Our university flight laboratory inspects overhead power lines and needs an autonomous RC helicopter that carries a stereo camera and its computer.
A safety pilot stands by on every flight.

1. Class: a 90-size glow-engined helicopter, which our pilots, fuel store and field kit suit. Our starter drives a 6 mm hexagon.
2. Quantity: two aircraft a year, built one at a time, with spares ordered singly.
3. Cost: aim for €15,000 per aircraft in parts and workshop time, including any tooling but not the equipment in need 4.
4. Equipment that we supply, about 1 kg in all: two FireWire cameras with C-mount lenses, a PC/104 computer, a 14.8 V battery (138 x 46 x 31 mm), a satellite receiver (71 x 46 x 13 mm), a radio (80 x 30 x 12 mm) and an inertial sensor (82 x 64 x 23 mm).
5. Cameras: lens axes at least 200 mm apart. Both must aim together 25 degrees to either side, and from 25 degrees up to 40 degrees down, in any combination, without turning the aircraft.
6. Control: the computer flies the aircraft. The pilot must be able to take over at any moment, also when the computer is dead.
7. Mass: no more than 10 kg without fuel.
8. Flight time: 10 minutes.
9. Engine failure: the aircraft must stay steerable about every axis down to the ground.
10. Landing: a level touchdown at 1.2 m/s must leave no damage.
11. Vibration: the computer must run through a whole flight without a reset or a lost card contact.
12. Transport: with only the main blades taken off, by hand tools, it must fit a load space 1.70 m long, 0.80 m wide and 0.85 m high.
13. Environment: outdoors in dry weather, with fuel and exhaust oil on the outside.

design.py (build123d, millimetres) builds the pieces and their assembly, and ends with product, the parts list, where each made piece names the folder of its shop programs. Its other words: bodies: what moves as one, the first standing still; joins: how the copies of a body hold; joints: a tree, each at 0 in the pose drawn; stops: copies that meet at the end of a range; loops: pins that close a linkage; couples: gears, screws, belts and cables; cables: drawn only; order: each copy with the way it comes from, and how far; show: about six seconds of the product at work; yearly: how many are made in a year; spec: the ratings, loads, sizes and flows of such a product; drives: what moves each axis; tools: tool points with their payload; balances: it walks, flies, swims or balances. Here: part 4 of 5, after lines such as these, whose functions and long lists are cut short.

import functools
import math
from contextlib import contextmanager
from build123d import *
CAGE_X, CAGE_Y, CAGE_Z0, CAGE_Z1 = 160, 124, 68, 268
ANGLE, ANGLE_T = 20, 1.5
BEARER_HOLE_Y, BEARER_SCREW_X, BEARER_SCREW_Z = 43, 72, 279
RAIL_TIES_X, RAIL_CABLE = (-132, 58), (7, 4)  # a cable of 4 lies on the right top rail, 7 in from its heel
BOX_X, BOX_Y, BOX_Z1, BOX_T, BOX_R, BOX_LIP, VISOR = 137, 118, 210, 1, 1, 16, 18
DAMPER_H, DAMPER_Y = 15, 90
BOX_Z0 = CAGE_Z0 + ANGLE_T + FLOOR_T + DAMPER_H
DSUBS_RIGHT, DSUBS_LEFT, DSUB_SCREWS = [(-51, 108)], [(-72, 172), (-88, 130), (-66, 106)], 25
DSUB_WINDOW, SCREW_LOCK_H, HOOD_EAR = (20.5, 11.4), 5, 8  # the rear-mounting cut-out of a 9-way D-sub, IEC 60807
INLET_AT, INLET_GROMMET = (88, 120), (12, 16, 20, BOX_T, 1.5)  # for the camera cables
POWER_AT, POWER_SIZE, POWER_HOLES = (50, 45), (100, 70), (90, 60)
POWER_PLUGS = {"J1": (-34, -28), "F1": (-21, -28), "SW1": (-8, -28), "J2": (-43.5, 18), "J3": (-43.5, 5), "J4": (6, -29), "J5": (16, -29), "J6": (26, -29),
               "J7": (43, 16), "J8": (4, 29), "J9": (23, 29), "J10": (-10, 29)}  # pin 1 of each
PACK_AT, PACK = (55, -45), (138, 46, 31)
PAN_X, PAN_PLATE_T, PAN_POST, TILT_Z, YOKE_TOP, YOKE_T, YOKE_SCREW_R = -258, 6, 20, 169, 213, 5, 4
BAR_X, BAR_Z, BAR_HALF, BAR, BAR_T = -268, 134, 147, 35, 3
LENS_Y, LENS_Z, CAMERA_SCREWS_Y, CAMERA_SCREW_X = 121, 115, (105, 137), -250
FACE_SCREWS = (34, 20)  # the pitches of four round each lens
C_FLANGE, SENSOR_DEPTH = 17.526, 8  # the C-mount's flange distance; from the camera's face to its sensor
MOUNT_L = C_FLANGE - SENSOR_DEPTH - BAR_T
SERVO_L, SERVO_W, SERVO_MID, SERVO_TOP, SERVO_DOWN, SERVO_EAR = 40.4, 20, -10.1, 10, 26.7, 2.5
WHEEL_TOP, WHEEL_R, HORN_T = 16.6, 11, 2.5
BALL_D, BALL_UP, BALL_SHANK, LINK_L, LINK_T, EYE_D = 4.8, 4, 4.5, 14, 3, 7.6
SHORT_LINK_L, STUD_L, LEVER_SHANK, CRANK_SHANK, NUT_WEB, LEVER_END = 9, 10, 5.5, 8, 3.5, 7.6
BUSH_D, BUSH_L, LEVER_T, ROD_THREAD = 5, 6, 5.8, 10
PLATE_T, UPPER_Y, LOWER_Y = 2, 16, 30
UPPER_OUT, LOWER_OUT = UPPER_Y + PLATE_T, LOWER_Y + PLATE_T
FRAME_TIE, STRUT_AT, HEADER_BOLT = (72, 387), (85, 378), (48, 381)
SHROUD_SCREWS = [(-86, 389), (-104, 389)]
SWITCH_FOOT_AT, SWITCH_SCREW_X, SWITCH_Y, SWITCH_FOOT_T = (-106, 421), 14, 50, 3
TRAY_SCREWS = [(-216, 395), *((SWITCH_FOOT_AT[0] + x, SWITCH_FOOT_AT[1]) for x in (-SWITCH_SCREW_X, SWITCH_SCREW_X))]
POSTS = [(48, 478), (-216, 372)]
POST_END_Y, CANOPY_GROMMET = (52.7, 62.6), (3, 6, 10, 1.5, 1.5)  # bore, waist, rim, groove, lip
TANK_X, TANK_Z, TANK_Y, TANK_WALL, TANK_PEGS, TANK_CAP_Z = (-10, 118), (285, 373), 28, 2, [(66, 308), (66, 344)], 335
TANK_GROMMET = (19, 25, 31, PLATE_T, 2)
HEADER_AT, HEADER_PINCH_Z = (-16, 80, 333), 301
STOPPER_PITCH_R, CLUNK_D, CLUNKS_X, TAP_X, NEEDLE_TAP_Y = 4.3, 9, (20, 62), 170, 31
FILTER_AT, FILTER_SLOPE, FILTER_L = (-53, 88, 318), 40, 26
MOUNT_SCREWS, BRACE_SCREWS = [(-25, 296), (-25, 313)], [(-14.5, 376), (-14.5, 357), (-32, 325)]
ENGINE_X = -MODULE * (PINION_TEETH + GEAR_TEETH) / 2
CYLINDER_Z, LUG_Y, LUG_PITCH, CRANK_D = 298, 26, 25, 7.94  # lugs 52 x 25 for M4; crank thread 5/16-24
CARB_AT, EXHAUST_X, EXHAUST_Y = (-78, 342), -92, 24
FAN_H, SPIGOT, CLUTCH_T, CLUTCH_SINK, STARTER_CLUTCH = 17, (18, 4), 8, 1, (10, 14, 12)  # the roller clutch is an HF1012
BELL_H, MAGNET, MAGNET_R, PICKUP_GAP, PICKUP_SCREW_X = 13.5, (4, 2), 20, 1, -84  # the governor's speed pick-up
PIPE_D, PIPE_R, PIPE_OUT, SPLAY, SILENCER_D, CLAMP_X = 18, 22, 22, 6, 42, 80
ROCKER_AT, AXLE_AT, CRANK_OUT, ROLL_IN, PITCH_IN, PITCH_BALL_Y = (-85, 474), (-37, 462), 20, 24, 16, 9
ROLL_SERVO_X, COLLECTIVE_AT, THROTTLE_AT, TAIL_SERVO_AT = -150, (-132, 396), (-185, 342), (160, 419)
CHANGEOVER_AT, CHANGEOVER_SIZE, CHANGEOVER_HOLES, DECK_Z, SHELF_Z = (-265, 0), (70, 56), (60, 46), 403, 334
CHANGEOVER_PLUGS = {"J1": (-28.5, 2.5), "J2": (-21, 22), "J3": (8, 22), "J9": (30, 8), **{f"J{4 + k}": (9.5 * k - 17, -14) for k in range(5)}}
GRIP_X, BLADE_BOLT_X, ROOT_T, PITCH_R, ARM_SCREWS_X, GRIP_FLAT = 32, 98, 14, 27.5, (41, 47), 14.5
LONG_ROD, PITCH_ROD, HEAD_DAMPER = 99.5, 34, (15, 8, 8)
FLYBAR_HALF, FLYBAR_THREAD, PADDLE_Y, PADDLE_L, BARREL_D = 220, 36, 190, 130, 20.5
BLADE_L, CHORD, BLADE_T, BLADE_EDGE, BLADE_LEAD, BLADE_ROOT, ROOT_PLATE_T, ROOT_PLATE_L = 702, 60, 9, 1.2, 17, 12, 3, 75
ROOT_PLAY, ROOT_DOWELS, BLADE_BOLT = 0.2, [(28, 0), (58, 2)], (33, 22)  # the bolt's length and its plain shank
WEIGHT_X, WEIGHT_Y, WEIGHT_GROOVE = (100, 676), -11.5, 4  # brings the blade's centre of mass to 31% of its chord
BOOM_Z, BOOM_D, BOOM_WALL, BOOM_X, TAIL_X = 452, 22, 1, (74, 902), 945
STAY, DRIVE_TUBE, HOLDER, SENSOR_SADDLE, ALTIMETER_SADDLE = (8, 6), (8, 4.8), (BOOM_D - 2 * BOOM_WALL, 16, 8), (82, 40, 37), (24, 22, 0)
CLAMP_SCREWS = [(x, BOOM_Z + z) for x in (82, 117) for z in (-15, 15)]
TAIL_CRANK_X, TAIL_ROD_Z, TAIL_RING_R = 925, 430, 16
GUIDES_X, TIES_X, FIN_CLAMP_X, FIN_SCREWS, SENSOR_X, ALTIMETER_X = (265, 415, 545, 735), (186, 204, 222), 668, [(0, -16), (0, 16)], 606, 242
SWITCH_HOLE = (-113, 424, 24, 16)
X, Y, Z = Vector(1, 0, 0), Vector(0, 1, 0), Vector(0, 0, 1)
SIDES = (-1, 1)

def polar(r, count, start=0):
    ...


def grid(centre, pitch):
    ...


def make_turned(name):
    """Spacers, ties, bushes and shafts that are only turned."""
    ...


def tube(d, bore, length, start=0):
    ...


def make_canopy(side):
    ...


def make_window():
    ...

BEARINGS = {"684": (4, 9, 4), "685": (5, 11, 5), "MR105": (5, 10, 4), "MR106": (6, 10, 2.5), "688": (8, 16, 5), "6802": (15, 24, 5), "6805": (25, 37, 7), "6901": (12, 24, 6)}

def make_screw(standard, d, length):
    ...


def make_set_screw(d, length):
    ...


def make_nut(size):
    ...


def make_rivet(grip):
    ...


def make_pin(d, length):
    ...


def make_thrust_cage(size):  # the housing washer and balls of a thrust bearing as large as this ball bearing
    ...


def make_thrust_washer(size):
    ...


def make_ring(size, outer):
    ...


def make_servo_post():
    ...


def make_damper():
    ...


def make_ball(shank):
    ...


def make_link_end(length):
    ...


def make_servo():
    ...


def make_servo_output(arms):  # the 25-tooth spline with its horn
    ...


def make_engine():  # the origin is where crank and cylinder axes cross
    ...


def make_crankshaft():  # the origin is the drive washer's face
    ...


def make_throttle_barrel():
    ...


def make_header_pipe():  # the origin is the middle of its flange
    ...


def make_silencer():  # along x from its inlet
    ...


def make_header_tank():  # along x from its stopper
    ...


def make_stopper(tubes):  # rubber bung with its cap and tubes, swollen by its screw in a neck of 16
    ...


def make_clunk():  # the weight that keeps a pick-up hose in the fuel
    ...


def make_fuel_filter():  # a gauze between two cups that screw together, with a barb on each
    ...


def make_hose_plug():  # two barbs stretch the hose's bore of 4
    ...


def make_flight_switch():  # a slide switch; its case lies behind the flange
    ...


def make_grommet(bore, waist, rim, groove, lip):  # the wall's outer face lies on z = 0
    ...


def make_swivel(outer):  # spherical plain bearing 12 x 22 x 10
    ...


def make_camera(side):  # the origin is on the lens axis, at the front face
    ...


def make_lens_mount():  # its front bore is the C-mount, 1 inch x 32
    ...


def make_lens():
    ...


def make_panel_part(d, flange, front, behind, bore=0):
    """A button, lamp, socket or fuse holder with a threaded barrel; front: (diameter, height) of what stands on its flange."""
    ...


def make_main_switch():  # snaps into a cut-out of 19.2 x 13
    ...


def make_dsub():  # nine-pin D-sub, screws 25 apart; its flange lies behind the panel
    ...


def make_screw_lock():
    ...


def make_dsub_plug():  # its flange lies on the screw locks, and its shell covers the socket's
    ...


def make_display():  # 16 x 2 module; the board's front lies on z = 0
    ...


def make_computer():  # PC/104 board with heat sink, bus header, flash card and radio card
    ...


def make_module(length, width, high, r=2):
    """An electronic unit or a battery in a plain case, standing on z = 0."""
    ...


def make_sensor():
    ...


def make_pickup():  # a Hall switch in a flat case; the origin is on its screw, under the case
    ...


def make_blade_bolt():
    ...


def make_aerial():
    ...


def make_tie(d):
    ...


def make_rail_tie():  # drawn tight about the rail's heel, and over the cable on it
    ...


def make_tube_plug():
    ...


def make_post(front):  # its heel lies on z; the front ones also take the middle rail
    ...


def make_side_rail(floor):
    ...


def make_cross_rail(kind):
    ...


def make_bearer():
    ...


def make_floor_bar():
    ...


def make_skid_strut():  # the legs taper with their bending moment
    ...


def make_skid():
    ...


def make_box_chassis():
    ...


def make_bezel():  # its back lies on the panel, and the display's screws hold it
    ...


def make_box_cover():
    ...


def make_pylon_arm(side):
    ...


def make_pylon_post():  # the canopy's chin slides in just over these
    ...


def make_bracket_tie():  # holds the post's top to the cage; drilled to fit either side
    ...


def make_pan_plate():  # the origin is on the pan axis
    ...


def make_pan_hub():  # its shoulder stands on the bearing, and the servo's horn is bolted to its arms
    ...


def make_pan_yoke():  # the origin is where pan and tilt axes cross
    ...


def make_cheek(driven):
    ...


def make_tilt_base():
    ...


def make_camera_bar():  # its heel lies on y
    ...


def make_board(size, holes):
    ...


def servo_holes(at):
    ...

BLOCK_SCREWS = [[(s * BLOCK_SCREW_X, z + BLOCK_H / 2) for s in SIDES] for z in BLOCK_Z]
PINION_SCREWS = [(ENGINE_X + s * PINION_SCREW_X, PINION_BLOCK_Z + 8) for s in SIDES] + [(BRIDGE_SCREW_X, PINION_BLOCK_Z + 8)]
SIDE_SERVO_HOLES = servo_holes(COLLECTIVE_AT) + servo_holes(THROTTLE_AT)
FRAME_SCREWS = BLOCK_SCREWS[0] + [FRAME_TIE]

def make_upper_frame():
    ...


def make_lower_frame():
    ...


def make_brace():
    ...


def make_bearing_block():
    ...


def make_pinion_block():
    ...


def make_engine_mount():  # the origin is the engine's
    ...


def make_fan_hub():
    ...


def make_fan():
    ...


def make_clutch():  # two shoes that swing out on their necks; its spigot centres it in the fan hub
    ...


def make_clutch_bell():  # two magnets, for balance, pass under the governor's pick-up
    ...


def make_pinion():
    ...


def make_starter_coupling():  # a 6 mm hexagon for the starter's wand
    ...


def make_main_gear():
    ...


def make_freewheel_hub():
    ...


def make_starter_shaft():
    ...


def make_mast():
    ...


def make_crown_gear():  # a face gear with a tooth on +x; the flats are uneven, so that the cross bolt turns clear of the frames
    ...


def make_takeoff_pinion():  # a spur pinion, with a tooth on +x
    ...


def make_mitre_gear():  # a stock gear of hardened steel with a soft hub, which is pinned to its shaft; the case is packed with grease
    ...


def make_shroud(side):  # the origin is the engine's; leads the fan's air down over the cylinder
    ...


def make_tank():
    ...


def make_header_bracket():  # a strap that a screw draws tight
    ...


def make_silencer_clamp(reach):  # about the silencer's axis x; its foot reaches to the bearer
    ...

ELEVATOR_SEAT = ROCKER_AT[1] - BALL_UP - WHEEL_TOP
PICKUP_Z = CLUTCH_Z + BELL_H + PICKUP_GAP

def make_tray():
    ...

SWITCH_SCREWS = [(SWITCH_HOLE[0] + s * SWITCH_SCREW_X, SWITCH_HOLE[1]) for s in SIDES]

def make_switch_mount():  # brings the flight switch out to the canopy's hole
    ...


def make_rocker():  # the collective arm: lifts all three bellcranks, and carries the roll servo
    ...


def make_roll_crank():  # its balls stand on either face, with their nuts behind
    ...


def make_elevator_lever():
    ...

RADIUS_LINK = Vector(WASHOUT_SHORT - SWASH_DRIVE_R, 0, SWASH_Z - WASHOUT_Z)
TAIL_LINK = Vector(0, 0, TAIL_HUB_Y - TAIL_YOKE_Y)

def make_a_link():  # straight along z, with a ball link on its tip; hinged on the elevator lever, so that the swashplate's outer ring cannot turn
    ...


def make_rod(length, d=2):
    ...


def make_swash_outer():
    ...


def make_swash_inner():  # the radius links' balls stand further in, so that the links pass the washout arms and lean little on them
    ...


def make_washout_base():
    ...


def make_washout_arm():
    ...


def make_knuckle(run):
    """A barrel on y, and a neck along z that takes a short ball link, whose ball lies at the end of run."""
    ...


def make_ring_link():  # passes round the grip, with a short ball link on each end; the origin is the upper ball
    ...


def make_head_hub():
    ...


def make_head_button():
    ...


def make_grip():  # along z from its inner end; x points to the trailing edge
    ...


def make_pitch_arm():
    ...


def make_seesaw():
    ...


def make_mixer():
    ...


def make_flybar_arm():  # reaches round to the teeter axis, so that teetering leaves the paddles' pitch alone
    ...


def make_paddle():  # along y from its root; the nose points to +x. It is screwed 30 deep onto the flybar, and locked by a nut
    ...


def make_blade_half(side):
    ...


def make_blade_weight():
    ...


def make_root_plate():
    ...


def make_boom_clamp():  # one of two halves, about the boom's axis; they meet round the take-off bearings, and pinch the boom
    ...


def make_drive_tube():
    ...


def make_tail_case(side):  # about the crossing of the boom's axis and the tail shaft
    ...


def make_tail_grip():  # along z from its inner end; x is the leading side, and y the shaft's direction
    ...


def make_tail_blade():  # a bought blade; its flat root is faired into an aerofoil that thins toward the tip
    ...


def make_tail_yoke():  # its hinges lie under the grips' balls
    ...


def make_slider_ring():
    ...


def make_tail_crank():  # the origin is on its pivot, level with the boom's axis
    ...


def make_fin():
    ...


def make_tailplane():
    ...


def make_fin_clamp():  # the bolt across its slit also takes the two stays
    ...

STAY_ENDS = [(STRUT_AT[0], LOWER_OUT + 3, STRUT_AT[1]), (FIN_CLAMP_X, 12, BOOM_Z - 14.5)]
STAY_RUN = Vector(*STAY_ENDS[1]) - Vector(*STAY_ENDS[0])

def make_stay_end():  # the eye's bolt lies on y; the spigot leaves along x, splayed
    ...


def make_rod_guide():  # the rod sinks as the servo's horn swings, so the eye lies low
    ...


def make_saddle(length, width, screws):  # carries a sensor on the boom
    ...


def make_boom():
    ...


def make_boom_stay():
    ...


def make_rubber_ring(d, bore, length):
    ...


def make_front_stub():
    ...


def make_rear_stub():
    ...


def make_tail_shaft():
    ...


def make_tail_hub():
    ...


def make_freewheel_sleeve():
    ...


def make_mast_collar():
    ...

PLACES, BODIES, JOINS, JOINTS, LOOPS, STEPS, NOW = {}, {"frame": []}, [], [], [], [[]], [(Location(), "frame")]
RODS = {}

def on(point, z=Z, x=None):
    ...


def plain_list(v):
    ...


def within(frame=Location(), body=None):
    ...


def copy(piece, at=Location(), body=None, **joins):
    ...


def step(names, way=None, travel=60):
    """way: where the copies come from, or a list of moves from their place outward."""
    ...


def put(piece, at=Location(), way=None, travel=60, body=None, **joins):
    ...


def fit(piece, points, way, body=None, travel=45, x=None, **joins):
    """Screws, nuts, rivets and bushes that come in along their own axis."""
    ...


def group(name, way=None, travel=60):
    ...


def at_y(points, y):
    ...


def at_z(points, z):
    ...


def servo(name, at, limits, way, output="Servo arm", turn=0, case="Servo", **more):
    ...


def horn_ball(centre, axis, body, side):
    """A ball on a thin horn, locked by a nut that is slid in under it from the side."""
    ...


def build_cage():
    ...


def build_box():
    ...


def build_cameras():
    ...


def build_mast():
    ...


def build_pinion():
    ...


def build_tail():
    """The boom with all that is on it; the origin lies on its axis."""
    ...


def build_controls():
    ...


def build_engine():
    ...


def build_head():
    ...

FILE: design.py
def build_airframe():
    plate = lambda y: on((0, y + PLATE_T, 0), -Y)
    with group("mast"):
        build_mast()
        build_pinion()
    with group("tail", X, 60), within(Pos(0, 0, BOOM_Z)):
        build_tail()
    put("Upper frame", plate(-UPPER_OUT), -Y)
    ties = [FRAME_TIE, POSTS[0], *SHROUD_SCREWS]
    fit("Upper tie", at_y(ties, -UPPER_Y), Y, travel=80)
    with group("tray", Y, 80):
        put("Servo tray")
        seat = (ROCKER_AT[0], PITCH_BALL_Y - WHEEL_R)
        servo("pitch", Pos(*seat, ELEVATOR_SEAT), [-28, 28], Z, turn=90)
        fit("Tapping screw 2.9x9.5", at_z(servo_holes(seat), ELEVATOR_SEAT + SERVO_EAR), Z)
        fit("Upper tie", at_y(POSTS[1:], -UPPER_Y), Y)
        put("Flight battery", Pos(-265, 0, SHELF_Z), -X, 80, glue="Servo tray-1")
        put("Speed pick-up", Pos(PICKUP_SCREW_X, 0, PICKUP_Z), -Z)
        fit("Tapping screw 2.9x9.5", [(PICKUP_SCREW_X, 0, PICKUP_Z)], -Z)
        put("Receiver", Pos(-204, 0, DECK_Z), Z, glue="Servo tray-1")
        put("Changeover board", Pos(*CHANGEOVER_AT, 381), Z)
        fit("Tapping screw 2.9x9.5", at_z(grid(CHANGEOVER_AT, CHANGEOVER_HOLES), 382.6), Z)
    put("Upper frame", plate(UPPER_Y), Y)
    for s in SIDES:
        fit("Screw M3x8", at_y(BLOCK_SCREWS[1] + PINION_SCREWS, s * UPPER_OUT), s * Y)
        fit("Tapping screw 2.9x9.5", at_y(TRAY_SCREWS if s < 0 else TRAY_SCREWS[:1] + SIDE_SERVO_HOLES[3:5], s * UPPER_OUT), s * Y)
        fit("Set screw M3x16", at_y(POSTS, s * (UPPER_OUT + 7)), s * Y)
        for piece, centre in zip(("Rear canopy post", "Front canopy post"), POSTS):
            fit(piece, at_y([centre], s * UPPER_OUT), s * Y)
    put("Switch mount", way=Y)
    fit("Tapping screw 2.9x13", at_y(TRAY_SCREWS[1:], UPPER_OUT + SWITCH_FOOT_T), Y)
    fit("Flight switch", at_y([SWITCH_HOLE[:2]], SWITCH_Y), Y)
    fit("Tapping screw 2.9x9.5", at_y(SWITCH_SCREWS, SWITCH_Y + 1.5), Y)
    fit("Screw M3x40", at_y(CLAMP_SCREWS, -UPPER_OUT), -Y, travel=50)
    fit("Locknut M3", at_y(CLAMP_SCREWS, UPPER_OUT), Y)
    put("Yaw gyro", Pos(102, 0, BOOM_Z + 19), Z, glue="Boom clamp-1")
    servo("collective", on(at_y([COLLECTIVE_AT], -UPPER_OUT)[0], -Y), [-32, 14], -Y)
    servo("throttle", on(at_y([THROTTLE_AT], -UPPER_OUT)[0], -Y), [-40, 40], -Y, turn=90)
    fit("Tapping screw 2.9x13", at_y(SIDE_SERVO_HOLES, -UPPER_OUT - SERVO_EAR), -Y)
    with group("tail servo", [Y * -7.55, Z * -3.8, Y * -60]):
        servo("tail pitch", on(at_y([TAIL_SERVO_AT], -UPPER_OUT - SERVO_EAR)[0], Y), [-46, 46], None, "Tail servo arm", -90, "Tail servo")
        horn_ball(TAIL_HORN, Y, "tail pitch", Z)
    fit("Screw M3x10", at_y(servo_holes(TAIL_SERVO_AT), -UPPER_OUT - SERVO_EAR), -Y)
    fit("Locknut M3", at_y(servo_holes(TAIL_SERVO_AT), -UPPER_Y), Y, travel=8)
    build_controls()
    build_engine()
    for k, s in enumerate(SIDES):
        fit("Frame spacer", at_y(FRAME_SCREWS, s * UPPER_OUT), s * Y)
        if k:
            fit("Lower tie", at_y([STRUT_AT], -LOWER_Y), Y, travel=80)
            with group("tank", Y, 80):
                put("Fuel tank")
                put("Clunk", on(CLUNKS[0], X), [Z * (TANK_CAP_Z - CLUNKS[0].Z), X * 130])
                fit("Tank stopper", [(TANK_X[1] + 8, 0, TANK_CAP_Z)], X, press="Fuel tank-1")
        with group(f"lower frame {k + 1}", [Y * 3 * s, X * 14 + Y * 40 * s] if s < 0 else Y):
            frame = put("Lower frame", plate(LOWER_Y if s > 0 else -LOWER_OUT))
            fit("Tank grommet", at_y(TANK_PEGS, s * LOWER_OUT), s * Y, snap=frame)
            put("Frame brace", plate(LOWER_OUT if s > 0 else -LOWER_OUT - PLATE_T), s * Y)
            fit("Screw M3x10", at_y(BRACE_SCREWS, s * (LOWER_OUT + PLATE_T)), s * Y)
            fit("Locknut M3", at_y(BRACE_SCREWS, s * LOWER_Y), -s * Y)
            if s > 0:
                put("Header tank bracket", way=Y)
                fit("Screw M3x10", at_y([HEADER_BOLT], LOWER_OUT + 4), Y)
                fit("Locknut M3", at_y([HEADER_BOLT], LOWER_Y), -Y)
                put("Header tank", Pos(*HEADER_AT), X, 100, clamp="Header tank bracket-1")
                fit("Screw M3x16", [(HEADER_BOLT[0], HEADER_AT[1] + 6, HEADER_PINCH_Z)], Y)
                fit("Locknut M3", [(HEADER_BOLT[0], HEADER_AT[1] - 6, HEADER_PINCH_Z)], -Y, travel=10)
                put("Clunk", on(CLUNKS[1], -X), [Z * (HEADER_AT[2] - CLUNKS[1].Z), X * -100])
                fit("Header stopper", [Vector(*HEADER_AT) + X * 2], -X, press="Header tank-1")
        fit("Screw M3x25", at_y(BLOCK_SCREWS[0], s * (LOWER_OUT + PLATE_T)) + at_y([FRAME_TIE], s * LOWER_OUT), s * Y)
        fit("Screw M4x14", at_y(MOUNT_SCREWS, s * (LOWER_OUT + PLATE_T)), s * Y, travel=20)
    for s in SIDES:
        ends = [Vector(x, s * y, z) for x, y, z in STAY_ENDS]
        along = (ends[1] - ends[0]).normalized()
        flat = Vector(along.X, 0, along.Z).normalized()
        with group(f"stay {s + 2}", s * Y):
            stay = put("Boom stay", on(ends[0] + along * 14, along))
            for end, i in zip(ends, (1, -1)):
                put("Stay end", on(end, (flat * i).cross(Y * s * i), flat * i), -along * i, glue=stay)
        fit("Screw M3x16", [ends[0] + Y * 3 * s], s * Y)
    fit("Screw M3x35", [(FIN_CLAMP_X, -15, STAY_ENDS[1][2])], -Y)
    fit("Locknut M3", [(FIN_CLAMP_X, 15, STAY_ENDS[1][2])], Y)
    build_head()


def build_rest():
    bolts = [(s * BEARER_SCREW_X, BEARER_SCREW_Z) for s in SIDES]
    for s in SIDES:
        fit("Screw M3x8", at_y(bolts, s * (LOWER_OUT + ANGLE_T)), s * Y)
        step([copy("Locknut M3", on(p, -s * Y)) for p in at_y(bolts, s * LOWER_Y)], [Y * -s * 5, Z * -46, Y * s * 200])
    with within(SILENCER):
        coupler = put("Exhaust coupler", on((-18, 0, 0), X), X, press=["Header pipe-1", "Silencer-1"])  # stretched over both pipes
        for x in (-15, 10.5):
            put("Coupler clip", on((x, 0, 0), X), X, 40, clamp=coupler)
        with group("silencer", X):
            put("Silencer")
            put("Silencer clamp", Pos(CLAMP_AT.X, 0, 0), X, 120, clamp="Silencer-1")
            fit("Screw M3x12", [(CLAMP_AT.X, -6.5, SILENCER_D / 2 + 5.5)], -Y)
    fit("Screw M3x8", [(CLAMP_X, -BEARER_HOLE_Y, CAGE_Z1 - ANGLE_T)], -Z, travel=20)
    fit("Hose plug", [FILLER_END], -X)
    put("Fuel filter", FILTER, Y)
    ties = [copy("Rail tie", Pos(x, CAGE_Y - ANGLE_T, CAGE_Z1), tie="Top side rail-2") for x in RAIL_TIES_X]
    STEPS[-1].append({"put": ties, "in_place": "tied"})
    posts = lambda s, out: [(x, s * (y + out), z) for (x, z), y in zip(POSTS, POST_END_Y)]
    with group("canopy", [X * -330]):
        put("Left canopy")
        put("Right canopy", way=Y, glue="Left canopy-1")
        put("Window", way=Z - X * 0.5, glue=["Left canopy-1", "Right canopy-1"])
        for side, s in (("Left", -1), ("Right", 1)):
            fit("Canopy grommet", posts(s, 3), s * Y, snap=f"{side} canopy-1")
    for s in SIDES:
        fit("Button screw M3x10", posts(s, 4.5), s * Y)
    for grip, frame in GRIPS.items():
        with within(frame * Pos(BLADE_BOLT_X, 0, 0), grip):
            with group(f"main {grip}", X):
                lower = put("Lower blade half")
                weight = put("Blade weight", on((WEIGHT_X[0], WEIGHT_Y, 0), X), Z, glue=lower)
                upper = put("Upper blade half", way=Z, glue=[lower, weight])
                plates = [put("Root plate", Pos(0, 0, -ROOT_T / 2), -Z, glue=lower), put("Root plate", Pos(0, 0, ROOT_T / 2 - ROOT_PLATE_T), Z, glue=upper)]
                fit("Root dowel", at_z(ROOT_DOWELS, -ROOT_T / 2), Z, press=plates, glue=[lower, upper])
            fit("Blade bolt", [(0, 0, 12)], Z)
            fit("Locknut M5", [(0, 0, -12)], -Z)


SIDE_BALL_Y = UPPER_OUT + WHEEL_TOP + BALL_UP
TAIL_HORN = Vector(TAIL_SERVO_AT[0], SIDE_BALL_Y - 2 * UPPER_OUT - SERVO_EAR, TAIL_ROD_Z)
SILENCER = Pos(EXHAUST_X + PIPE_R, -EXHAUST_Y - PIPE_OUT, CYLINDER_Z) * Rot(0, 0, -SPLAY) * Pos(20, -PIPE_R, 0)
CLAMP_AT = (SILENCER.inverse() * Pos(CLAMP_X, -BEARER_HOLE_Y, CYLINDER_Z)).position
CLUNKS = [Vector(CLUNKS_X[0], 0, TANK_Z[0] + TANK_WALL + CLUNK_D / 2), Vector(CLUNKS_X[1], HEADER_AT[1], HEADER_AT[2] - 20 + CLUNK_D / 2)]
FILLER_END, FILTER = (80, -165, 78), Pos(*FILTER_AT) * Rot(0, 90 - FILTER_SLOPE, 0)
STAY_L = round(STAY_RUN.length - 28.5)
BALLS, DRIVEN, GRIPS = {}, {}, {}
build_cage()
build_box()
build_cameras()
with group("airframe", Z, 120):
    build_airframe()
build_rest()


def copies(name, shape):
    return [at * shape for at in PLACES[name]]


if __name__ == "__main__":
    assembly = Compound(children=[
        *copies("Floor bar", make_floor_bar()),  # Floor bar
        *copies("Bottom side rail", make_side_rail(1)),  # Bottom side rail
        *copies("Rivet 3x4.5", make_rivet(4.5)),  # Rivet 3x4.5
        *copies("Bottom cross rail", make_cross_rail("bottom")),  # Bottom cross rail
        *copies("Front left post", make_post(1)),  # Front left post
        *copies("Front right post", make_post(-1)),  # Front right post
        *copies("Rear post", make_post(0)),  # Rear post
        *copies("Middle cross rail", make_cross_rail("middle")),  # Middle cross rail
        *copies("Top cross rail", make_cross_rail("top")),  # Top cross rail
        *copies("Top side rail", make_side_rail(0)),  # Top side rail
        *copies("Rivet 3x3", make_rivet(3)),  # Rivet 3x3
        *copies("Left bracket arm", make_pylon_arm(-1)),  # Left bracket arm
        *copies("Right bracket arm", make_pylon_arm(1)),  # Right bracket arm
        *copies("Bearer", make_bearer()),  # Bearer
        *copies("Glow socket", make_panel_part(8, 12, (7, 8), 12, 3)),  # Glow socket
        *copies("Charge socket", make_panel_part(8, 11, (9, 1), 12, 5.6)),  # Charge socket
        *copies("Panel nut M8", make_nut("ISO4035 M8x0.75")),  # Panel nut M8
        *copies("Skid", make_skid()),  # Skid
        *copies("Skid strut", make_skid_strut()),  # Skid strut
        *copies("Tapping screw 2.2x6.5", make_screw("TAPPING", 2.2, 6.5)),  # Tapping screw 2.2x6.5
        *copies("Tube plug", make_tube_plug()),  # Tube plug
        *copies("Screw M3x16", make_screw("ISO4762", 3, 16)),  # Screw M3x16
        *copies("Locknut M3", make_nut("ISO10511 M3")),  # Locknut M3
        *copies("Box chassis", make_box_chassis()),  # Box chassis
        *copies("Board standoff", tube(4.2, 3, 8)),  # Board standoff

        *copies("Gel damper", make_damper()),  # Gel damper
        *copies("Button screw M4x5", make_screw("ISO7380", 4, 5)),  # Button screw M4x5
        *copies("Push button", make_panel_part(8, 12, (7, 4), 16)),  # Push button
        *copies("Panel lamp", make_panel_part(8, 10, (5, 2.5), 12)),  # Panel lamp
        *copies("Panel socket", make_panel_part(8, 12, (9, 5), 14, 6)),  # Panel socket
        *copies("Fuse holder", make_panel_part(12, 16, (12, 7), 26)),  # Fuse holder
        *copies("Panel nut M12", make_nut("ISO4035 M12x1")),  # Panel nut M12
        *copies("Serial socket", make_dsub()),  # Serial socket
        *copies("Screw lock", make_screw_lock()),  # Screw lock
        *copies("Aerial socket", make_panel_part(8, 11, (8, 16), 10)),  # Aerial socket
        *copies("Sensor socket", make_panel_part(8, 12, (10, 22), 14)),  # Sensor socket
        *copies("Aerial", make_aerial()),  # Aerial
        *copies("Serial plug", make_dsub_plug()),  # Serial plug
        *copies("Main switch", make_main_switch()),  # Main switch
        *copies("Screw M2x10", make_screw("ISO4762", 2, 10)),  # Screw M2x10
        *copies("Display spacer", tube(4, 2.2, 4)),  # Display spacer
        *copies("Display", make_display()),  # Display
        *copies("Display bezel", make_bezel()),  # Display bezel
        *copies("Screw M2x12", make_screw("ISO4762", 2, 12)),  # Screw M2x12
        *copies("Nut M2", make_nut("ISO4032 M2")),  # Nut M2
        *copies("Computer", make_computer()),  # Computer
        *copies("Power board", make_board(POWER_SIZE, POWER_HOLES)),  # Power board
        *copies("Button screw M3x6", make_screw("ISO7380", 3, 6)),  # Button screw M3x6
        *copies("Computer battery", make_module(*PACK)),  # Computer battery
        *copies("Satellite receiver", make_module(71, 46, 13)),  # Satellite receiver
        *copies("Radio link", make_module(80, 30, 12)),  # Radio link
        *copies("Box cover", make_box_cover()),  # Box cover
        *copies("Inlet grommet", make_grommet(*INLET_GROMMET)),  # Inlet grommet
        *copies("Tapping screw 2.9x6.5", make_screw("TAPPING", 2.9, 6.5)),  # Tapping screw 2.9x6.5
        *copies("Button screw M4x8", make_screw("ISO7380", 4, 8)),  # Button screw M4x8
        *copies("Pan plate", make_pan_plate()),  # Pan plate
        *copies("Bearing 6802 inner", make_ring("6802", 0)),  # Bearing 6802 inner
        *copies("Bearing 6802 outer", make_ring("6802", 1)),  # Bearing 6802 outer
        *copies("Servo post", make_servo_post()),  # Servo post
        *copies("Servo", make_servo()),  # Servo
        *copies("Servo bar", make_servo_output(2)),  # Servo bar
        *copies("Pan hub", make_pan_hub()),  # Pan hub
        *copies("Screw M2x8", make_screw("ISO4762", 2, 8)),  # Screw M2x8
        *copies("Screw M3x8", make_screw("ISO4762", 3, 8)),  # Screw M3x8
        *copies("Screw M3x6", make_screw("ISO4762", 3, 6)),  # Screw M3x6
        *copies("Bracket tie", make_bracket_tie()),  # Bracket tie
        *copies("Bracket post", make_pylon_post()),  # Bracket post
        *copies("Pan yoke", make_pan_yoke()),  # Pan yoke
        *copies("Screw M3x10", make_screw("ISO4762", 3, 10)),  # Screw M3x10
        *copies("Servo cross", make_servo_output(4)),  # Servo cross
        *copies("Tapping screw 2.9x9.5", make_screw("TAPPING", 2.9, 9.5)),  # Tapping screw 2.9x9.5
        *copies("Driven cheek", make_cheek(1)),  # Driven cheek
        *copies("Idle cheek", make_cheek(0)),  # Idle cheek
        *copies("Pivot bush", make_turned("pivot bush")),  # Pivot bush
        *copies("Tapping screw 2.9x16", make_screw("TAPPING", 2.9, 16)),  # Tapping screw 2.9x16
        *copies("Tilt base", make_tilt_base()),  # Tilt base
        *copies("Tapping screw 2.2x9.5", make_screw("TAPPING", 2.2, 9.5)),  # Tapping screw 2.2x9.5
        *copies("Camera bar", make_camera_bar()),  # Camera bar
        *copies("Left camera", make_camera(-1)),  # Left camera
        *copies("Button screw M3x8", make_screw("ISO7380", 3, 8)),  # Button screw M3x8
        *copies("Lens mount", make_lens_mount()),  # Lens mount
        *copies("Lens", make_lens()),  # Lens
        *copies("Screw M2x6", make_screw("ISO4762", 2, 6)),  # Screw M2x6
        *copies("Right camera", make_camera(1)),  # Right camera
        *copies("Mast", make_mast()),  # Mast
        *copies("Freewheel hub", make_freewheel_hub()),  # Freewheel hub
        *copies("Roller freewheel", tube(23, 14.98, 11)),  # Roller freewheel
        *copies("Freewheel bearing", tube(24, 15, 5)),  # Freewheel bearing
        *copies("Main gear", make_main_gear()),  # Main gear
        *copies("Screw M2.5x10", make_screw("ISO4762", 2.5, 10)),  # Screw M2.5x10
        *copies("Freewheel sleeve", make_freewheel_sleeve()),  # Freewheel sleeve
        *copies("Sleeve spacer", make_turned("sleeve spacer")),  # Sleeve spacer
        *copies("Crown gear", make_crown_gear()),  # Crown gear
        *copies("Screw M3x25", make_screw("ISO4762", 3, 25)),  # Screw M3x25
        *copies("Mast collar", make_mast_collar()),  # Mast collar
        *copies("Set screw M3x4", make_set_screw(3, 4)),  # Set screw M3x4
        *copies("Bearing block", make_bearing_block()),  # Bearing block
        *copies("Bearing 6901 inner", make_ring("6901", 0)),  # Bearing 6901 inner
        *copies("Bearing 6901 outer", make_ring("6901", 1)),  # Bearing 6901 outer
        *copies("Pinion block", make_pinion_block()),  # Pinion block
        *copies("Bearing 688 inner", make_ring("688", 0)),  # Bearing 688 inner
        *copies("Bearing 688 outer", make_ring("688", 1)),  # Bearing 688 outer
        *copies("Bearing 685 inner", make_ring("685", 0)),  # Bearing 685 inner
        *copies("Bearing 685 outer", make_ring("685", 1)),  # Bearing 685 outer
        *copies("Clutch bell", make_clutch_bell()),  # Clutch bell
        *copies("Magnet", tube(MAGNET[0], 0, MAGNET[1])),  # Magnet
        *copies("Clutch liner", make_turned("clutch liner")),  # Clutch liner
        *copies("Pinion", make_pinion()),  # Pinion
        *copies("Starter shaft", make_starter_shaft()),  # Starter shaft
        *copies("Starter coupling", make_starter_coupling()),  # Starter coupling
        *copies("Set screw M4x4", make_set_screw(4, 4)),  # Set screw M4x4
        *copies("Boom", make_boom()),  # Boom
        *copies("Cable tie", make_tie(BOOM_D)),  # Cable tie
        *copies("Altimeter saddle", make_saddle(*ALTIMETER_SADDLE)),  # Altimeter saddle
        *copies("Rod guide", make_rod_guide()),  # Rod guide
        *copies("Sensor saddle", make_saddle(*SENSOR_SADDLE)),  # Sensor saddle
        *copies("Fin clamp", make_fin_clamp()),  # Fin clamp
        *copies("Altimeter", make_module(22, 20, 12)),  # Altimeter
        *copies("Inertial sensor", make_sensor()),  # Inertial sensor
        *copies("Tailplane", make_tailplane()),  # Tailplane
        *copies("Satellite aerial", make_module(24, 24, 7)),  # Satellite aerial
        *copies("Drive tube", make_drive_tube()),  # Drive tube
        *copies("Bearing holder", make_rubber_ring(*HOLDER)),  # Bearing holder
        *copies("Front stub", make_front_stub()),  # Front stub
        *copies("Grooved pin 2x8", make_pin(2, 8)),  # Grooved pin 2x8
        *copies("Rear stub", make_rear_stub()),  # Rear stub
        *copies("Take-off pinion", make_takeoff_pinion()),  # Take-off pinion
        *copies("Grooved pin 2x12", make_pin(2, 12)),  # Grooved pin 2x12
        *copies("Mitre gear", make_mitre_gear()),  # Mitre gear
        *copies("Boom clamp", make_boom_clamp()),  # Boom clamp
        *copies("Tail shaft", make_tail_shaft()),  # Tail shaft
        *copies("Tail spacer", make_turned("tail spacer")),  # Tail spacer
        *copies("Left tail case", make_tail_case(-1)),  # Left tail case
        *copies("Right tail case", make_tail_case(1)),  # Right tail case
        *copies("Fin", make_fin()),  # Fin
        *copies("Screw M3x40", make_screw("ISO4762", 3, 40)),  # Screw M3x40
        *copies("Slider ring", make_slider_ring()),  # Slider ring
        *copies("Lever ball", make_ball(LEVER_SHANK)),  # Lever ball
        *copies("Crank ball", make_ball(CRANK_SHANK)),  # Crank ball
        *copies("Bearing MR106 inner", make_ring("MR106", 0)),  # Bearing MR106 inner
        *copies("Bearing MR106 outer", make_ring("MR106", 1)),  # Bearing MR106 outer
        *copies("Slider sleeve", make_turned("slider sleeve")),  # Slider sleeve
        *copies("Tail yoke", make_tail_yoke()),  # Tail yoke
        *copies("Tail hub", make_tail_hub()),  # Tail hub
        *copies("Tail grip", make_tail_grip()),  # Tail grip
        *copies("Bearing 684 inner", make_ring("684", 0)),  # Bearing 684 inner
        *copies("Bearing 684 outer", make_ring("684", 1)),  # Bearing 684 outer
        *copies("Bearing MR105 inner", make_ring("MR105", 0)),  # Bearing MR105 inner
        *copies("Bearing MR105 outer", make_ring("MR105", 1)),  # Bearing MR105 outer
        *copies("Thrust cage MR105", make_thrust_cage("MR105")),  # Thrust cage MR105
        *copies("Thrust washer MR105", make_thrust_washer("MR105")),  # Thrust washer MR105
        *copies("Tail link", make_knuckle(TAIL_LINK)),  # Tail link
        *copies("Link stud", tube(2, 0, STUD_L, -STUD_L)),  # Link stud
        *copies("Short ball link", make_link_end(SHORT_LINK_L)),  # Short ball link
        *copies("Knuckle bush", make_turned("knuckle bush")),  # Knuckle bush
        *copies("Blade spacer", make_turned("blade spacer")),  # Blade spacer
        *copies("Tail blade", make_tail_blade()),  # Tail blade
        *copies("Screw M3x20", make_screw("ISO4762", 3, 20)),  # Screw M3x20
        *copies("Tail rod", make_rod(RODS["Tail rod"])),  # Tail rod
        *copies("Ball link", make_link_end(LINK_L)),  # Ball link
        *copies("Tail bellcrank", make_tail_crank()),  # Tail bellcrank
        *copies("Tapping screw 2.9x13", make_screw("TAPPING", 2.9, 13)),  # Tapping screw 2.9x13
        *copies("Upper frame", make_upper_frame()),  # Upper frame
        *copies("Upper tie", make_turned("upper tie")),  # Upper tie
        *copies("Servo tray", make_tray()),  # Servo tray
        *copies("Servo arm", make_servo_output(1)),  # Servo arm
        *copies("Flight battery", make_module(68, 46, 24)),  # Flight battery
        *copies("Speed pick-up", make_pickup()),  # Speed pick-up
        *copies("Switch mount", make_switch_mount()),  # Switch mount
        *copies("Receiver", make_module(44, 28, 14)),  # Receiver
        *copies("Changeover board", make_board(CHANGEOVER_SIZE, CHANGEOVER_HOLES)),  # Changeover board
        *copies("Set screw M3x16", make_set_screw(3, 16)),  # Set screw M3x16
        *copies("Rear canopy post", make_turned("rear post")),  # Rear canopy post
        *copies("Front canopy post", make_turned("front post")),  # Front canopy post
        *copies("Frame spacer", make_turned("frame spacer")),  # Frame spacer
        *copies("Flight switch", make_flight_switch()),  # Flight switch
        *copies("Yaw gyro", make_module(27, 27, 20)),  # Yaw gyro
        *copies("Tail servo", make_servo()),  # Tail servo
        *copies("Tail servo arm", make_servo_output(1)),  # Tail servo arm
        *copies("Link ball", make_ball(BALL_SHANK)),  # Link ball
        *copies("Elevator lever", make_elevator_lever()),  # Elevator lever
        *copies("A link", make_a_link()),  # A link
        *copies("Grooved pin 2x18", make_pin(2, 18)),  # Grooved pin 2x18
        *copies("Rocker", make_rocker()),  # Rocker
        *copies("Crank axle", make_turned("crank axle")),  # Crank axle
        *copies("Thin nut M3", make_nut("ISO4035 M3")),  # Thin nut M3
        *copies("Screw M3x12", make_screw("ISO4762", 3, 12)),  # Screw M3x12
        *copies("Roll bellcrank", make_roll_crank()),  # Roll bellcrank
        *copies("Washer M3", tube(7, 3.2, 0.5)),  # Washer M3
        *copies("Roll rod", make_rod(RODS["Roll rod"])),  # Roll rod
        *copies("Elevator rod", make_rod(RODS["Elevator rod"])),  # Elevator rod
        *copies("Collective rod", make_rod(RODS["Collective rod"])),  # Collective rod
        *copies("Engine", make_engine()),  # Engine
        *copies("Crankshaft", make_crankshaft()),  # Crankshaft
        *copies("Throttle barrel", make_throttle_barrel()),  # Throttle barrel
        *copies("Engine mount", make_engine_mount()),  # Engine mount
        *copies("Screw M4x16", make_screw("ISO4762", 4, 16)),  # Screw M4x16
        *copies("Fan hub", make_fan_hub()),  # Fan hub
        *copies("Fan", make_fan()),  # Fan
        *copies("Crank nut", make_nut("crank")),  # Crank nut
        *copies("Clutch", make_clutch()),  # Clutch
        *copies("Starter freewheel", tube(STARTER_CLUTCH[1] + 0.02, STARTER_CLUTCH[0] - 0.02, STARTER_CLUTCH[2])),  # Starter freewheel
        *copies("Button screw M3x12", make_screw("ISO7380", 3, 12)),  # Button screw M3x12
        *copies("Left shroud", make_shroud(-1)),  # Left shroud
        *copies("Right shroud", make_shroud(1)),  # Right shroud
        *copies("Header pipe", make_header_pipe()),  # Header pipe
        *copies("Throttle rod", make_rod(RODS["Throttle rod"])),  # Throttle rod
        *copies("Lower frame", make_lower_frame()),  # Lower frame
        *copies("Tank grommet", make_grommet(*TANK_GROMMET)),  # Tank grommet
        *copies("Frame brace", make_brace()),  # Frame brace
        *copies("Screw M4x14", make_screw("ISO4762", 4, 14)),  # Screw M4x14
        *copies("Lower tie", make_turned("lower tie")),  # Lower tie
        *copies("Fuel tank", make_tank()),  # Fuel tank
        *copies("Clunk", make_clunk()),  # Clunk
        *copies("Tank stopper", make_stopper(2)),  # Tank stopper
        *copies("Header tank bracket", make_header_bracket()),  # Header tank bracket
        *copies("Header tank", make_header_tank()),  # Header tank
        *copies("Header stopper", make_stopper(3)),  # Header stopper
        *copies("Boom stay", make_boom_stay()),  # Boom stay
        *copies("Stay end", make_stay_end()),  # Stay end
        *copies("Screw M3x35", make_screw("ISO4762", 3, 35)),  # Screw M3x35
        *copies("Swash outer ring", make_swash_outer()),  # Swash outer ring
        *copies("Bearing 6805 inner", make_ring("6805", 0)),  # Bearing 6805 inner
        *copies("Bearing 6805 outer", make_ring("6805", 1)),  # Bearing 6805 outer
        *copies("Swash inner ring", make_swash_inner()),  # Swash inner ring
        *copies("Swivel ring", make_swivel(1)),  # Swivel ring
        *copies("Swivel ball", make_swivel(0)),  # Swivel ball
        *copies("Swash rod", make_rod(RODS["Swash rod"])),  # Swash rod
        *copies("Washout base", make_washout_base()),  # Washout base
        *copies("Washout arm", make_washout_arm()),  # Washout arm
        *copies("Radius link", make_knuckle(RADIUS_LINK)),  # Radius link
        *copies("Tapping screw 2.2x13", make_screw("TAPPING", 2.2, 13)),  # Tapping screw 2.2x13
        *copies("Screw M4x30", make_screw("ISO4762", 4, 30)),  # Screw M4x30
        *copies("Locknut M4", make_nut("ISO10511 M4")),  # Locknut M4
        *copies("Head hub", make_head_hub()),  # Head hub
        *copies("Guide pin", make_pin(2, 24)),  # Guide pin
        *copies("Seesaw", make_seesaw()),  # Seesaw
        *copies("Flybar", make_rod(2 * FLYBAR_HALF, 4)),  # Flybar
        *copies("Flybar spacer", make_turned("flybar spacer")),  # Flybar spacer
        *copies("Flybar arm", make_flybar_arm()),  # Flybar arm
        *copies("Set screw M3x5", make_set_screw(3, 5)),  # Set screw M3x5
        *copies("Mixing lever", make_mixer()),  # Mixing lever
        *copies("Ring link", make_ring_link()),  # Ring link
        *copies("Head damper", make_rubber_ring(*HEAD_DAMPER)),  # Head damper
        *copies("Spindle", make_turned("spindle")),  # Spindle
        *copies("Head button", make_head_button()),  # Head button
        *copies("Screw M2.5x12", make_screw("ISO4762", 2.5, 12)),  # Screw M2.5x12
        *copies("Long rod", make_rod(RODS["Long rod"])),  # Long rod
        *copies("Spindle washer", tube(10.5, 8.1, 1)),  # Spindle washer
        *copies("Blade grip", make_grip()),  # Blade grip
        *copies("Grip spacer", make_turned("grip spacer")),  # Grip spacer
        *copies("Thrust cage 688", make_thrust_cage("688")),  # Thrust cage 688
        *copies("Thrust washer 688", make_thrust_washer("688")),  # Thrust washer 688
        *copies("Pitch arm", make_pitch_arm()),  # Pitch arm
        *copies("Screw M2.5x16", make_screw("ISO4762", 2.5, 16)),  # Screw M2.5x16
        *copies("Washer M5", tube(10, 5.3, 1)),  # Washer M5
        *copies("Screw M5x10", make_screw("ISO4762", 5, 10)),  # Screw M5x10
        *copies("Pitch rod", make_rod(RODS["Pitch rod"])),  # Pitch rod
        *copies("Nut M4", make_nut("ISO4032 M4")),  # Nut M4
        *copies("Paddle", make_paddle()),  # Paddle
        *copies("Exhaust coupler", tube(27, PIPE_D - 0.6, 34)),  # Exhaust coupler
        *copies("Coupler clip", tube(28, 26.6, 2.5)),  # Coupler clip
        *copies("Silencer", make_silencer()),  # Silencer
        *copies("Silencer clamp", make_silencer_clamp(CLAMP_AT.Y)),  # Silencer clamp
        *copies("Hose plug", make_hose_plug()),  # Hose plug
        *copies("Fuel filter", make_fuel_filter()),  # Fuel filter
        *copies("Rail tie", make_rail_tie()),  # Rail tie
        *copies("Left canopy", make_canopy(-1)),  # Left canopy
        *copies("Right canopy", make_canopy(1)),  # Right canopy
        *copies("Window", make_window()),  # Window
        *copies("Canopy grommet", make_grommet(*CANOPY_GROMMET)),  # Canopy grommet
        *copies("Button screw M3x10", make_screw("ISO7380", 3, 10)),  # Button screw M3x10
        *copies("Lower blade half", make_blade_half(-1)),  # Lower blade half
        *copies("Blade weight", make_blade_weight()),  # Blade weight
        *copies("Upper blade half", make_blade_half(1)),  # Upper blade half
        *copies("Root plate", make_root_plate()),  # Root plate
        *copies("Root dowel", make_pin(4, ROOT_T)),  # Root dowel
        *copies("Blade bolt", make_blade_bolt()),  # Blade bolt
        *copies("Locknut M5", make_nut("ISO10511 M5")),  # Locknut M5
    ])


# ---------------------------------------------------------------- The product
def thread(male, d, pitch, start, end):
    return {"male": male, "d": d, "pitch": pitch, "from": list(start), "to": list(end)}


def along_z(male, d, pitch, start, end, centres=((0, 0),)):
    return [thread(male, d, pitch, (*c, start), (*c, end)) for c in centres]


def bought(name, finish, material, grams, threads=None, **more):
    return {"bought": name, "finish": finish, "material": material, "grams": grams, **({"threads": threads} if threads else {}), **more}


def depth(link):
    """How many joints lie between this one and the frame."""
    return 0 if link["on"] == "frame" else 1 + depth(next(j for j in JOINTS if j["name"] == link["on"]))


def standard(piece):
    """The entry of a standard part, from its name."""
    kinds = {"Screw": "ISO4762", "Button screw": "ISO7380", "Tapping screw": "TAPPING", "Set screw": "ISO4026", "Locknut": "ISO10511", "Thin nut": "ISO4035",
             "Nut": "ISO4032", "Washer": "ISO7089", "Rivet": "RIVET", "Bearing": "BEARING"}
    kind, size = piece.removesuffix(" inner").removesuffix(" outer").rsplit(" ", 1)
    finish = {"Screw": "blackened steel", "Set screw": "blackened steel", "Rivet": "aluminium"}.get(kind)
    return {"bought": f"{kinds[kind]} {size}", **({"finish": finish} if finish else {})}


BRIGHT, BLACK, WHITE, RED = "aluminium", "black plastic", "white plastic", "#b3201c plastic"
MADE = [
    ("aluminium 6063-T6", BRIGHT, ["Floor bar", "Bottom side rail", "Top side rail", "Bottom cross rail", "Middle cross rail", "Top cross rail", "Front left post", "Front right post",
                                   "Rear post", "Left bracket arm", "Right bracket arm", "Bracket post", "Bracket tie", "Bearer", "Camera bar", "Skid"]),
    ("aluminium 6061-T6", BRIGHT, ["Pan plate", "Pan hub", "Bearing block", "Pinion block", "Engine mount", "Fan hub", "Clutch bell", "Freewheel hub", "Mast collar", "Frame spacer", "Upper tie", "Lower tie",
                                   "Rear canopy post", "Front canopy post", "Silencer clamp", "Swash outer ring", "Swash inner ring", "Head hub", "Head button", "Blade grip", "Pitch arm",
                                   "Seesaw", "Flybar arm", "Drive tube", "Tail spacer", "Grip spacer", "Sleeve spacer", "Slider ring", "Blade spacer"]),
    ("aluminium 6061-T6", "black anodised aluminium", ["Boom", "Boom stay", "Root plate", "A link", "Tail grip"]),
    ("aluminium 5052-H32", BRIGHT, ["Frame brace"]),
    ("aluminium 5052-H32", "black paint", ["Box chassis", "Box cover"]),
    ("phenolic laminate", BLACK, ["Upper frame", "Lower frame", "Fin", "Tailplane"]),
    ("phenolic laminate", "brown plastic", ["Clutch liner"]),
    ("alloy steel 42CrMo4", "steel", ["Main gear"]),  # nitrided after cutting
    ("acetal (POM)", "grey plastic", ["Crown gear"]),
    ("brass C360", "brass", ["Pivot bush", "Knuckle bush", "Flybar spacer", "Slider sleeve", "Blade weight"]),
    ("alloy steel 42CrMo4", "steel", ["Clutch", "Starter coupling", "Tail hub", "Take-off pinion"]),
    ("case-hardening steel 16MnCr5", "steel", ["Pinion", "Starter shaft"]),
    ("bearing steel 100Cr6", "steel", ["Freewheel sleeve"]),
    ("hardened shaft steel", "steel", ["Mast", "Spindle", "Front stub", "Rear stub", "Tail shaft"]),
    ("stainless steel 303", "stainless steel", ["Crank axle"]),
    ("stainless steel 304", "stainless steel", RODS),
    ("stainless spring steel 301", "stainless steel", ["Flybar"]),  # spring-hard: the paddles pull off its axis
    ("PA12", BLACK, ["Pan yoke", "Driven cheek", "Idle cheek", "Tilt base", "Fan", "Left shroud", "Right shroud", "Servo tray", "Rocker", "Roll bellcrank", "Elevator lever",
                     "Switch mount", "Washout base", "Washout arm", "Radius link", "Ring link", "Mixing lever", "Paddle", "Boom clamp", "Left tail case", "Right tail case",
                     "Tail yoke", "Tail link", "Tail bellcrank", "Fin clamp", "Sensor saddle", "Altimeter saddle", "Display bezel", "Window"]),
    ("PA12", "#c4c6c8 plastic", ["Header tank bracket", "Stay end"]),
    ("PA12", WHITE, ["Skid strut", "Rod guide"]),
    ("ABS", WHITE, ["Left canopy", "Right canopy"]),
    ("HDPE", WHITE, ["Fuel tank"]),
    ("spruce", "dark grey paint", ["Upper blade half", "Lower blade half"]),
    ("rubber NBR", "black rubber", ["Bearing holder", "Head damper"]),
    ("FR4", "green plastic", ["Power board", "Changeover board"]),
]
PLANNED = {
    **{rod: along_z(True, 2, 0.4, 0, ROD_THREAD) + along_z(True, 2, 0.4, length, length - ROD_THREAD) for rod, length in RODS.items()},
    "Paddle": [thread(False, 4, 0.7, (0, 0, 0), (0, FLYBAR_HALF - PADDLE_Y + 1.4, 0))],
    "Flybar": along_z(True, 4, 0.7, 0, FLYBAR_THREAD) + along_z(True, 4, 0.7, 2 * FLYBAR_HALF, 2 * FLYBAR_HALF - FLYBAR_THREAD),
    "Pinion": along_z(True, 8, 1.25, 0, 4.3),
    "Clutch bell": along_z(False, 8, 1.25, 18.4, 14),
}
SERVO, TAIL_SERVO = "model servo 40 x 20 x 37 with metal gears, 4.8 V, 1 N m", "model tail servo 40 x 20 x 37, 4.8 V, 0.5 N m, 0.08 s for 60 degrees"
ENGINE, LINK = "two-stroke glow motor 15 cm3, 2.2 kW at 15000 rpm, with carburettor", "ball link M2 with 4.8 mm ball stud"
BOUGHT = {
    "Servo": bought(SERVO, BLACK, "PA6", 53.8),
    "Tail servo": bought(TAIL_SERVO, BLACK, "PA6", 53.8),
    **{horn: bought(unit, BLACK, "PA6", 2, along_z(False, 2, 0.4, WHEEL_TOP, WHEEL_TOP - HORN_T, polar(WHEEL_R, arms)))
       for horn, unit, arms in (("Servo arm", SERVO, 1), ("Servo bar", SERVO, 2), ("Servo cross", SERVO, 4), ("Tail servo arm", TAIL_SERVO, 1))},
    "Servo post": bought("hexagon standoff M3 x 20, male and female", BRIGHT, "aluminium", 1.4, along_z(True, 3, 0.5, 0, -4.5) + along_z(False, 3, 0.5, PAN_POST, PAN_POST - 8)),
    "Ball link": bought(LINK, BLACK, "PA6", 0.3, [thread(False, 2, 0.4, (LINK_L, 0, 0), (5, 0, 0))]),
    "Short ball link": bought(LINK, BLACK, "PA6", 0.2, [thread(False, 2, 0.4, (SHORT_LINK_L, 0, 0), (3.6, 0, 0))]),
    **{stud: bought(LINK, "stainless steel", "stainless steel", 0.7, along_z(True, 2, 0.4, -BALL_UP, -BALL_UP - shank))
       for stud, shank in (("Link ball", BALL_SHANK), ("Lever ball", LEVER_SHANK), ("Crank ball", CRANK_SHANK))},
    "Link stud": {"bought": f"ROD M2x{STUD_L}"},
    "Engine": bought(ENGINE, BRIGHT, "aluminium", 490, [thread(False, 3, 0.5, (EXHAUST_X - ENGINE_X, -EXHAUST_Y, z), (EXHAUST_X - ENGINE_X, 9 - EXHAUST_Y, z)) for z in (-15, 15)]),
    "Crankshaft": bought(ENGINE, "steel", "steel", 95, along_z(True, CRANK_D, 1.058, 8, 17)),
    "Throttle barrel": bought(ENGINE, "steel", "steel", 20, [thread(False, 2, 0.4, (0, -UPPER_OUT - WHEEL_TOP, WHEEL_R), (0, HORN_T - UPPER_OUT - WHEEL_TOP, WHEEL_R))]),
    "Crank nut": bought("crankshaft nut 5/16-24 UNF, 12 across flats", "steel", "steel", 3.5, along_z(False, CRANK_D, 1.058, 0, 5)),
    "Header pipe": bought("exhaust header 18 mm for a 15 cm3 engine", BRIGHT, "aluminium", 22),
    "Silencer": bought("silencer 42 x 220 for a 15 cm3 engine", "chrome", "aluminium", 75),
    "Exhaust coupler": bought("silicone exhaust coupler 18 x 27 x 34", "#d9b512 plastic", "silicone", 12),
    "Coupler clip": bought("spring band clip 27 x 2.5", "steel", "spring steel", 1),
    "Header tank": bought("clunk tank 140 ml for glow fuel", WHITE, "HDPE", 30),
    "Tank stopper": bought("tank stopper 16 mm with feed and vent tubes, for glow fuel", "black rubber", "silicone", 6),
    "Header stopper": bought("tank stopper 16 mm with barbed feed and vent tubes of 3.2 and a filling tube of 5, for glow fuel", "black rubber", "silicone", 7),
    "Clunk": bought("fuel pick-up weight 9 x 17", "brass", "brass", 6),
    "Hose plug": bought("barbed plug 5 mm for a fuel hose of 4 mm bore", BRIGHT, "aluminium", 0.8),
    "Glow socket": bought("remote socket 8 mm for a glow plug's heater", "chrome", "brass", 5, along_z(True, 8, 0.75, 0, -8)),
    "Guide pin": bought("steel pin 2 x 24, knurled over 6 at one end", "steel", "steel", 0.6),
    "Flight switch": bought("heavy-duty two-pole changeover slide switch for a receiver pack, 6 V 15 A", BLACK, "PA6", 6),
    "Charge socket": bought("DC panel socket 5.5 x 2.1, 3 A", BLACK, "PA6", 4, along_z(True, 8, 0.75, 0, -8)),
    "Speed pick-up": bought("Hall switch for a governor, 3 to 6 V, in a flat case", BLACK, "PA6", 1.5),
    "Magnet": {"bought": "MAGNET 4x2"},
    "Mitre gear": bought("mitre gear, module 1.25, 16 teeth, bore 5, hardened steel, 2 N m", "blackened steel", "steel", 10),
    "Root dowel": {"bought": f"ISO2338 4x{ROOT_T}"},
    "Tail blade": bought("moulded tail blade of glass-filled nylon, 90 mm from bolt to tip, root 5 thick with a 3 mm hole, rated for 8400 rpm", WHITE, "PA6", 8),
    "Screw M3x20": bought("tail blade bolt M3 x 20 with 12 of plain shank, class 12.9", "blackened steel", "steel", 1.6, along_z(True, 3, 0.5, -12, -20)),
    "Blade bolt": bought("rotor blade bolt M5 x 33 with 22 of plain shank, class 12.9", "blackened steel", "steel", 6.5, along_z(True, 5, 0.8, -BLADE_BOLT[1], -BLADE_BOLT[0])),
    **{f"Grooved pin 2x{length}": bought(f"grooved pin ISO 8742 2 x {length}", "steel", "steel", length / 40) for length in (8, 12, 18)},
    "Tank grommet": bought("rubber grommet 19 x 25 for 2 mm plate", "black rubber", "rubber NBR", 1.8),
    "Canopy grommet": bought("rubber grommet 3 x 6 for 1.5 mm plate", "black rubber", "rubber NBR", 0.3),
    "Inlet grommet": bought("rubber grommet 12 x 16 for 1 mm plate", "black rubber", "rubber NBR", 0.8),
    "Roller freewheel": bought("sprag clutch 15 x 23 x 11, 25 N m", "steel", "steel", 16),
    "Starter freewheel": bought("drawn cup roller clutch HF1012, 10 x 14 x 12, 5.3 N m", "steel", "steel", 4),
    **{f"Bearing {size} {ring}": bought("miniature ball bearing {} x {} x {}".format(*BEARINGS[size]), "steel", "steel", grams) for size, grams in (("MR105", 0.6), ("MR106", 0.35)) for ring in ("inner", "outer")},
    "Freewheel bearing": {"bought": "BEARING 6802"},
    "Swivel ring": bought("spherical plain bearing GE12", "steel", "steel", 9),
    "Swivel ball": bought("spherical plain bearing GE12", "steel", "steel", 8),
    **{f"Thrust {part} {size}": bought(f"thrust ball bearing {name}", "steel", "steel", share * grams)
       for size, name, grams in (("688", "F8-16M", 4), ("MR105", "F5-10M", 1.3)) for part, share in (("cage", 0.65), ("washer", 0.35))},
    "Spindle washer": bought("shim ring 8 x 10.5 x 1", "steel", "steel", 0.3),
    "Button screw M3x8": {"bought": "ISO7380 M3x8", "finish": "blackened steel"},
    "Board standoff": {"bought": "STANDOFF M3x8"},
    "Panel nut M8": {"bought": "ISO4035 M8x0.75"},
    "Panel nut M12": {"bought": "ISO4035 M12x1"},
    "Display spacer": bought("nylon spacer 4 x 2.2 x 4", WHITE, "PA6", 0.05),
    "Tube plug": bought("round tube plug 10 x 1", WHITE, "LDPE", 0.7),
    "Cable tie": bought("cable tie 7.6 mm", WHITE, "PA6", 1),
    "Rail tie": bought("cable tie 3.6 mm", BLACK, "PA6", 0.4),
    "Fuel filter": bought("in-line fuel filter 9 x 26 for glow fuel", BRIGHT, "aluminium", 2),
    "Gel damper": bought("silicone gel mount 15 x 15, 5 N/mm, M4 at both ends", "black rubber", "silicone", 6, along_z(False, 4, 0.7, 0, 5.5) + along_z(False, 4, 0.7, DAMPER_H, DAMPER_H - 5.5)),
    "Push button": bought("panel push button 8 mm, 24 V 0.5 A", RED, "PA6", 3, along_z(True, 8, 0.75, 0, -8)),
    "Panel lamp": bought("panel LED 8 mm, 5 V with resistor", "chrome", "brass", 3, along_z(True, 8, 0.75, 0, -8)),
    "Panel socket": bought("round panel socket 8 mm, 4 poles", "chrome", "brass", 5, along_z(True, 8, 0.75, 0, -8)),
    "Sensor socket": bought("round panel socket 8 mm, 4 poles, with its plug", BLACK, "PA6", 9, along_z(True, 8, 0.75, 0, -8)),
    "Fuse holder": bought("panel fuse holder 5 x 20 with a 4 A fuse", BLACK, "PA6", 7, along_z(True, 12, 1, 0, -10)),
    "Aerial": bought("puck aerial 2.4 GHz, M12 stud", WHITE, "ABS", 45, along_z(True, 12, 1, 0, -12)),
    "Satellite aerial": bought("active GPS patch aerial 24 x 24, fed through its coaxial lead", BLACK, "ABS", 10),
    "Aerial socket": bought("coaxial bulkhead socket 8 mm, with its plug", "chrome", "brass", 8, along_z(True, 8, 0.75, 0, -8)),
    "Screw lock": bought("D-sub screw lock M3, 5 high", "zinc steel", "brass", 0.8, along_z(True, 3, 0.5, 0, -5) + along_z(False, 3, 0.5, SCREW_LOCK_H, 0.5)),
    "Serial socket": bought("D-sub socket, 9 poles", "zinc steel", "steel", 7, along_z(False, 3, 0.5, 0, -3, [(s * DSUB_SCREWS / 2, 0) for s in SIDES])),
    "Serial plug": bought("D-sub plug, 9 poles, with hood", "#b9b9ae plastic", "ABS", 14),
    "Main switch": bought("rocker switch 19 x 13, 24 V 6 A", RED, "PA6", 4),
    "Display": bought("LCD module 16 x 2, 5 V 0.2 W", "#5d7a4a plastic", "FR4", 32),
    "Computer": bought("PC/104 computer 5 V 7 W with flash card and FireWire", "green plastic", "FR4", 190),
    "Computer battery": bought("lithium polymer pack 14.8 V 4 Ah with protection and thermistor", "blue plastic", "PVC", 420),
    "Satellite receiver": bought("GPS receiver 5 V 1 W", BRIGHT, "aluminium", 55),
    "Radio link": bought("IEEE 802.11 radio 5 V 3 W", BRIGHT, "aluminium", 45),
    "Flight battery": bought("NiMH receiver pack of four 4/5 sub-C cells, 4.8 V 2.2 Ah, 20 A", "blue plastic", "PVC", 190),
    "Receiver": bought("radio control receiver, 8 channels, 4.8 V", BLACK, "ABS", 25),
    "Yaw gyro": bought("heading-hold gyro 4.8 V", BLACK, "ABS", 27),
    "Altimeter": bought("barometric altimeter 5 V", BLACK, "ABS", 12),
    "Inertial sensor": bought("inertial and magnetic sensor 5 V 0.5 W", BLACK, "ABS", 75),
    **{f"{side} camera": bought("FireWire camera 12 V 1 W", RED, "aluminium", 85, along_z(False, 3, 0.5, 16, 9, [(CAMERA_SCREW_X - BAR_X - BAR_T, s * (y - LENS_Y)) for y in CAMERA_SCREWS_Y])
                                + [thread(False, 20, 0.75, (0, 0, 0), (SENSOR_DEPTH, 0, 0)), *(thread(False, 2, 0.4, (0, *p), (4.5, *p)) for p in grid((0, 0), FACE_SCREWS))]) for side, s in (("Left", -1), ("Right", 1))},

    "Lens mount": bought("C-mount adapter ring M20, 6.5 long", BRIGHT, "aluminium", 6, along_z(True, 20, 0.75, 0, -9) + along_z(False, 25.4, 0.794, MOUNT_L, MOUNT_L - 4.5)),
    "Lens": bought("C-mount lens 6 mm f/1.4", BLACK, "aluminium", 45, along_z(True, 25.4, 0.794, 0, -4)),
}
PIECES = {piece: {"folder": piece.lower().replace(" ", "_").replace("-", ""), "material": material, "finish": finish, **({"threads": PLANNED[piece]} if piece in PLANNED else {})}
          for material, finish, pieces in MADE for piece in pieces} | BOUGHT


def cable(d, finish, *way):
    """Through points on the frame, or (body, point); the first and last stretch only give the way that it leaves and arrives."""
    stops = [p if isinstance(p[0], str) else ("frame", p) for p in way]
    runs = [(Vector(b) - Vector(a)).normalized() for (_, a), (_, b) in zip(stops, stops[1:])]
    turns = [runs[0], *((a + b).normalized() for a, b in zip(runs[1:-2], runs[2:-1])), runs[-1]]
    return {"d": d, "finish": finish, "through": [[body, plain_list(p), plain_list(t)] for (body, p), t in zip(stops[1:-1], turns)]}


def out_of(p, way, body="frame"):
    """The first two points of a cable that leaves a face or a plug."""
    return [(body, tuple(Vector(p) - way)), (body, tuple(p))]


def into(p, way, body="frame"):
    return out_of(p, way, body)[::-1]


def hank(centre, half, r, up, turns, creep, waist=None):
    """Turns of spare length along x, tied together; waist: the x of a tie round their middle, and their half height there."""
    up = Vector(up).normalized()
    turn = [p for s in (1, -1) for p in [(s * (u - half), s * v) for u, v in polar(r, 8, 90)[:5]] + ([(waist[0], -s * waist[1])] if waist else [])]
    return [tuple(Vector(centre) + X * u + up * v + Vector(creep) * (k + i / len(turn))) for k in range(turns) for i, (u, v) in enumerate(turn)]


def power(plug, pin=0):
    (x, y), step = POWER_PLUGS[plug], 5.08 * pin
    return (POWER_AT[0] + x + step * (plug not in ("J2", "J3")), POWER_AT[1] + y - step * (plug in ("J2", "J3")), BOX_Z0 + 10)


def changeover(plug):
    return (CHANGEOVER_AT[0] + CHANGEOVER_PLUGS[plug][0], CHANGEOVER_AT[1] + CHANGEOVER_PLUGS[plug][1], 383)


def switch_lead(x, pole):
    return into((SWITCH_HOLE[0] + x, SWITCH_Y - 8 + 3 * pole, SWITCH_HOLE[1] - 5), -Z)


def behind(at, side, depth):
    """Where a panel part's leads leave it."""
    return into((at[0], side * (BOX_Y - depth), at[1]), -side * Y)
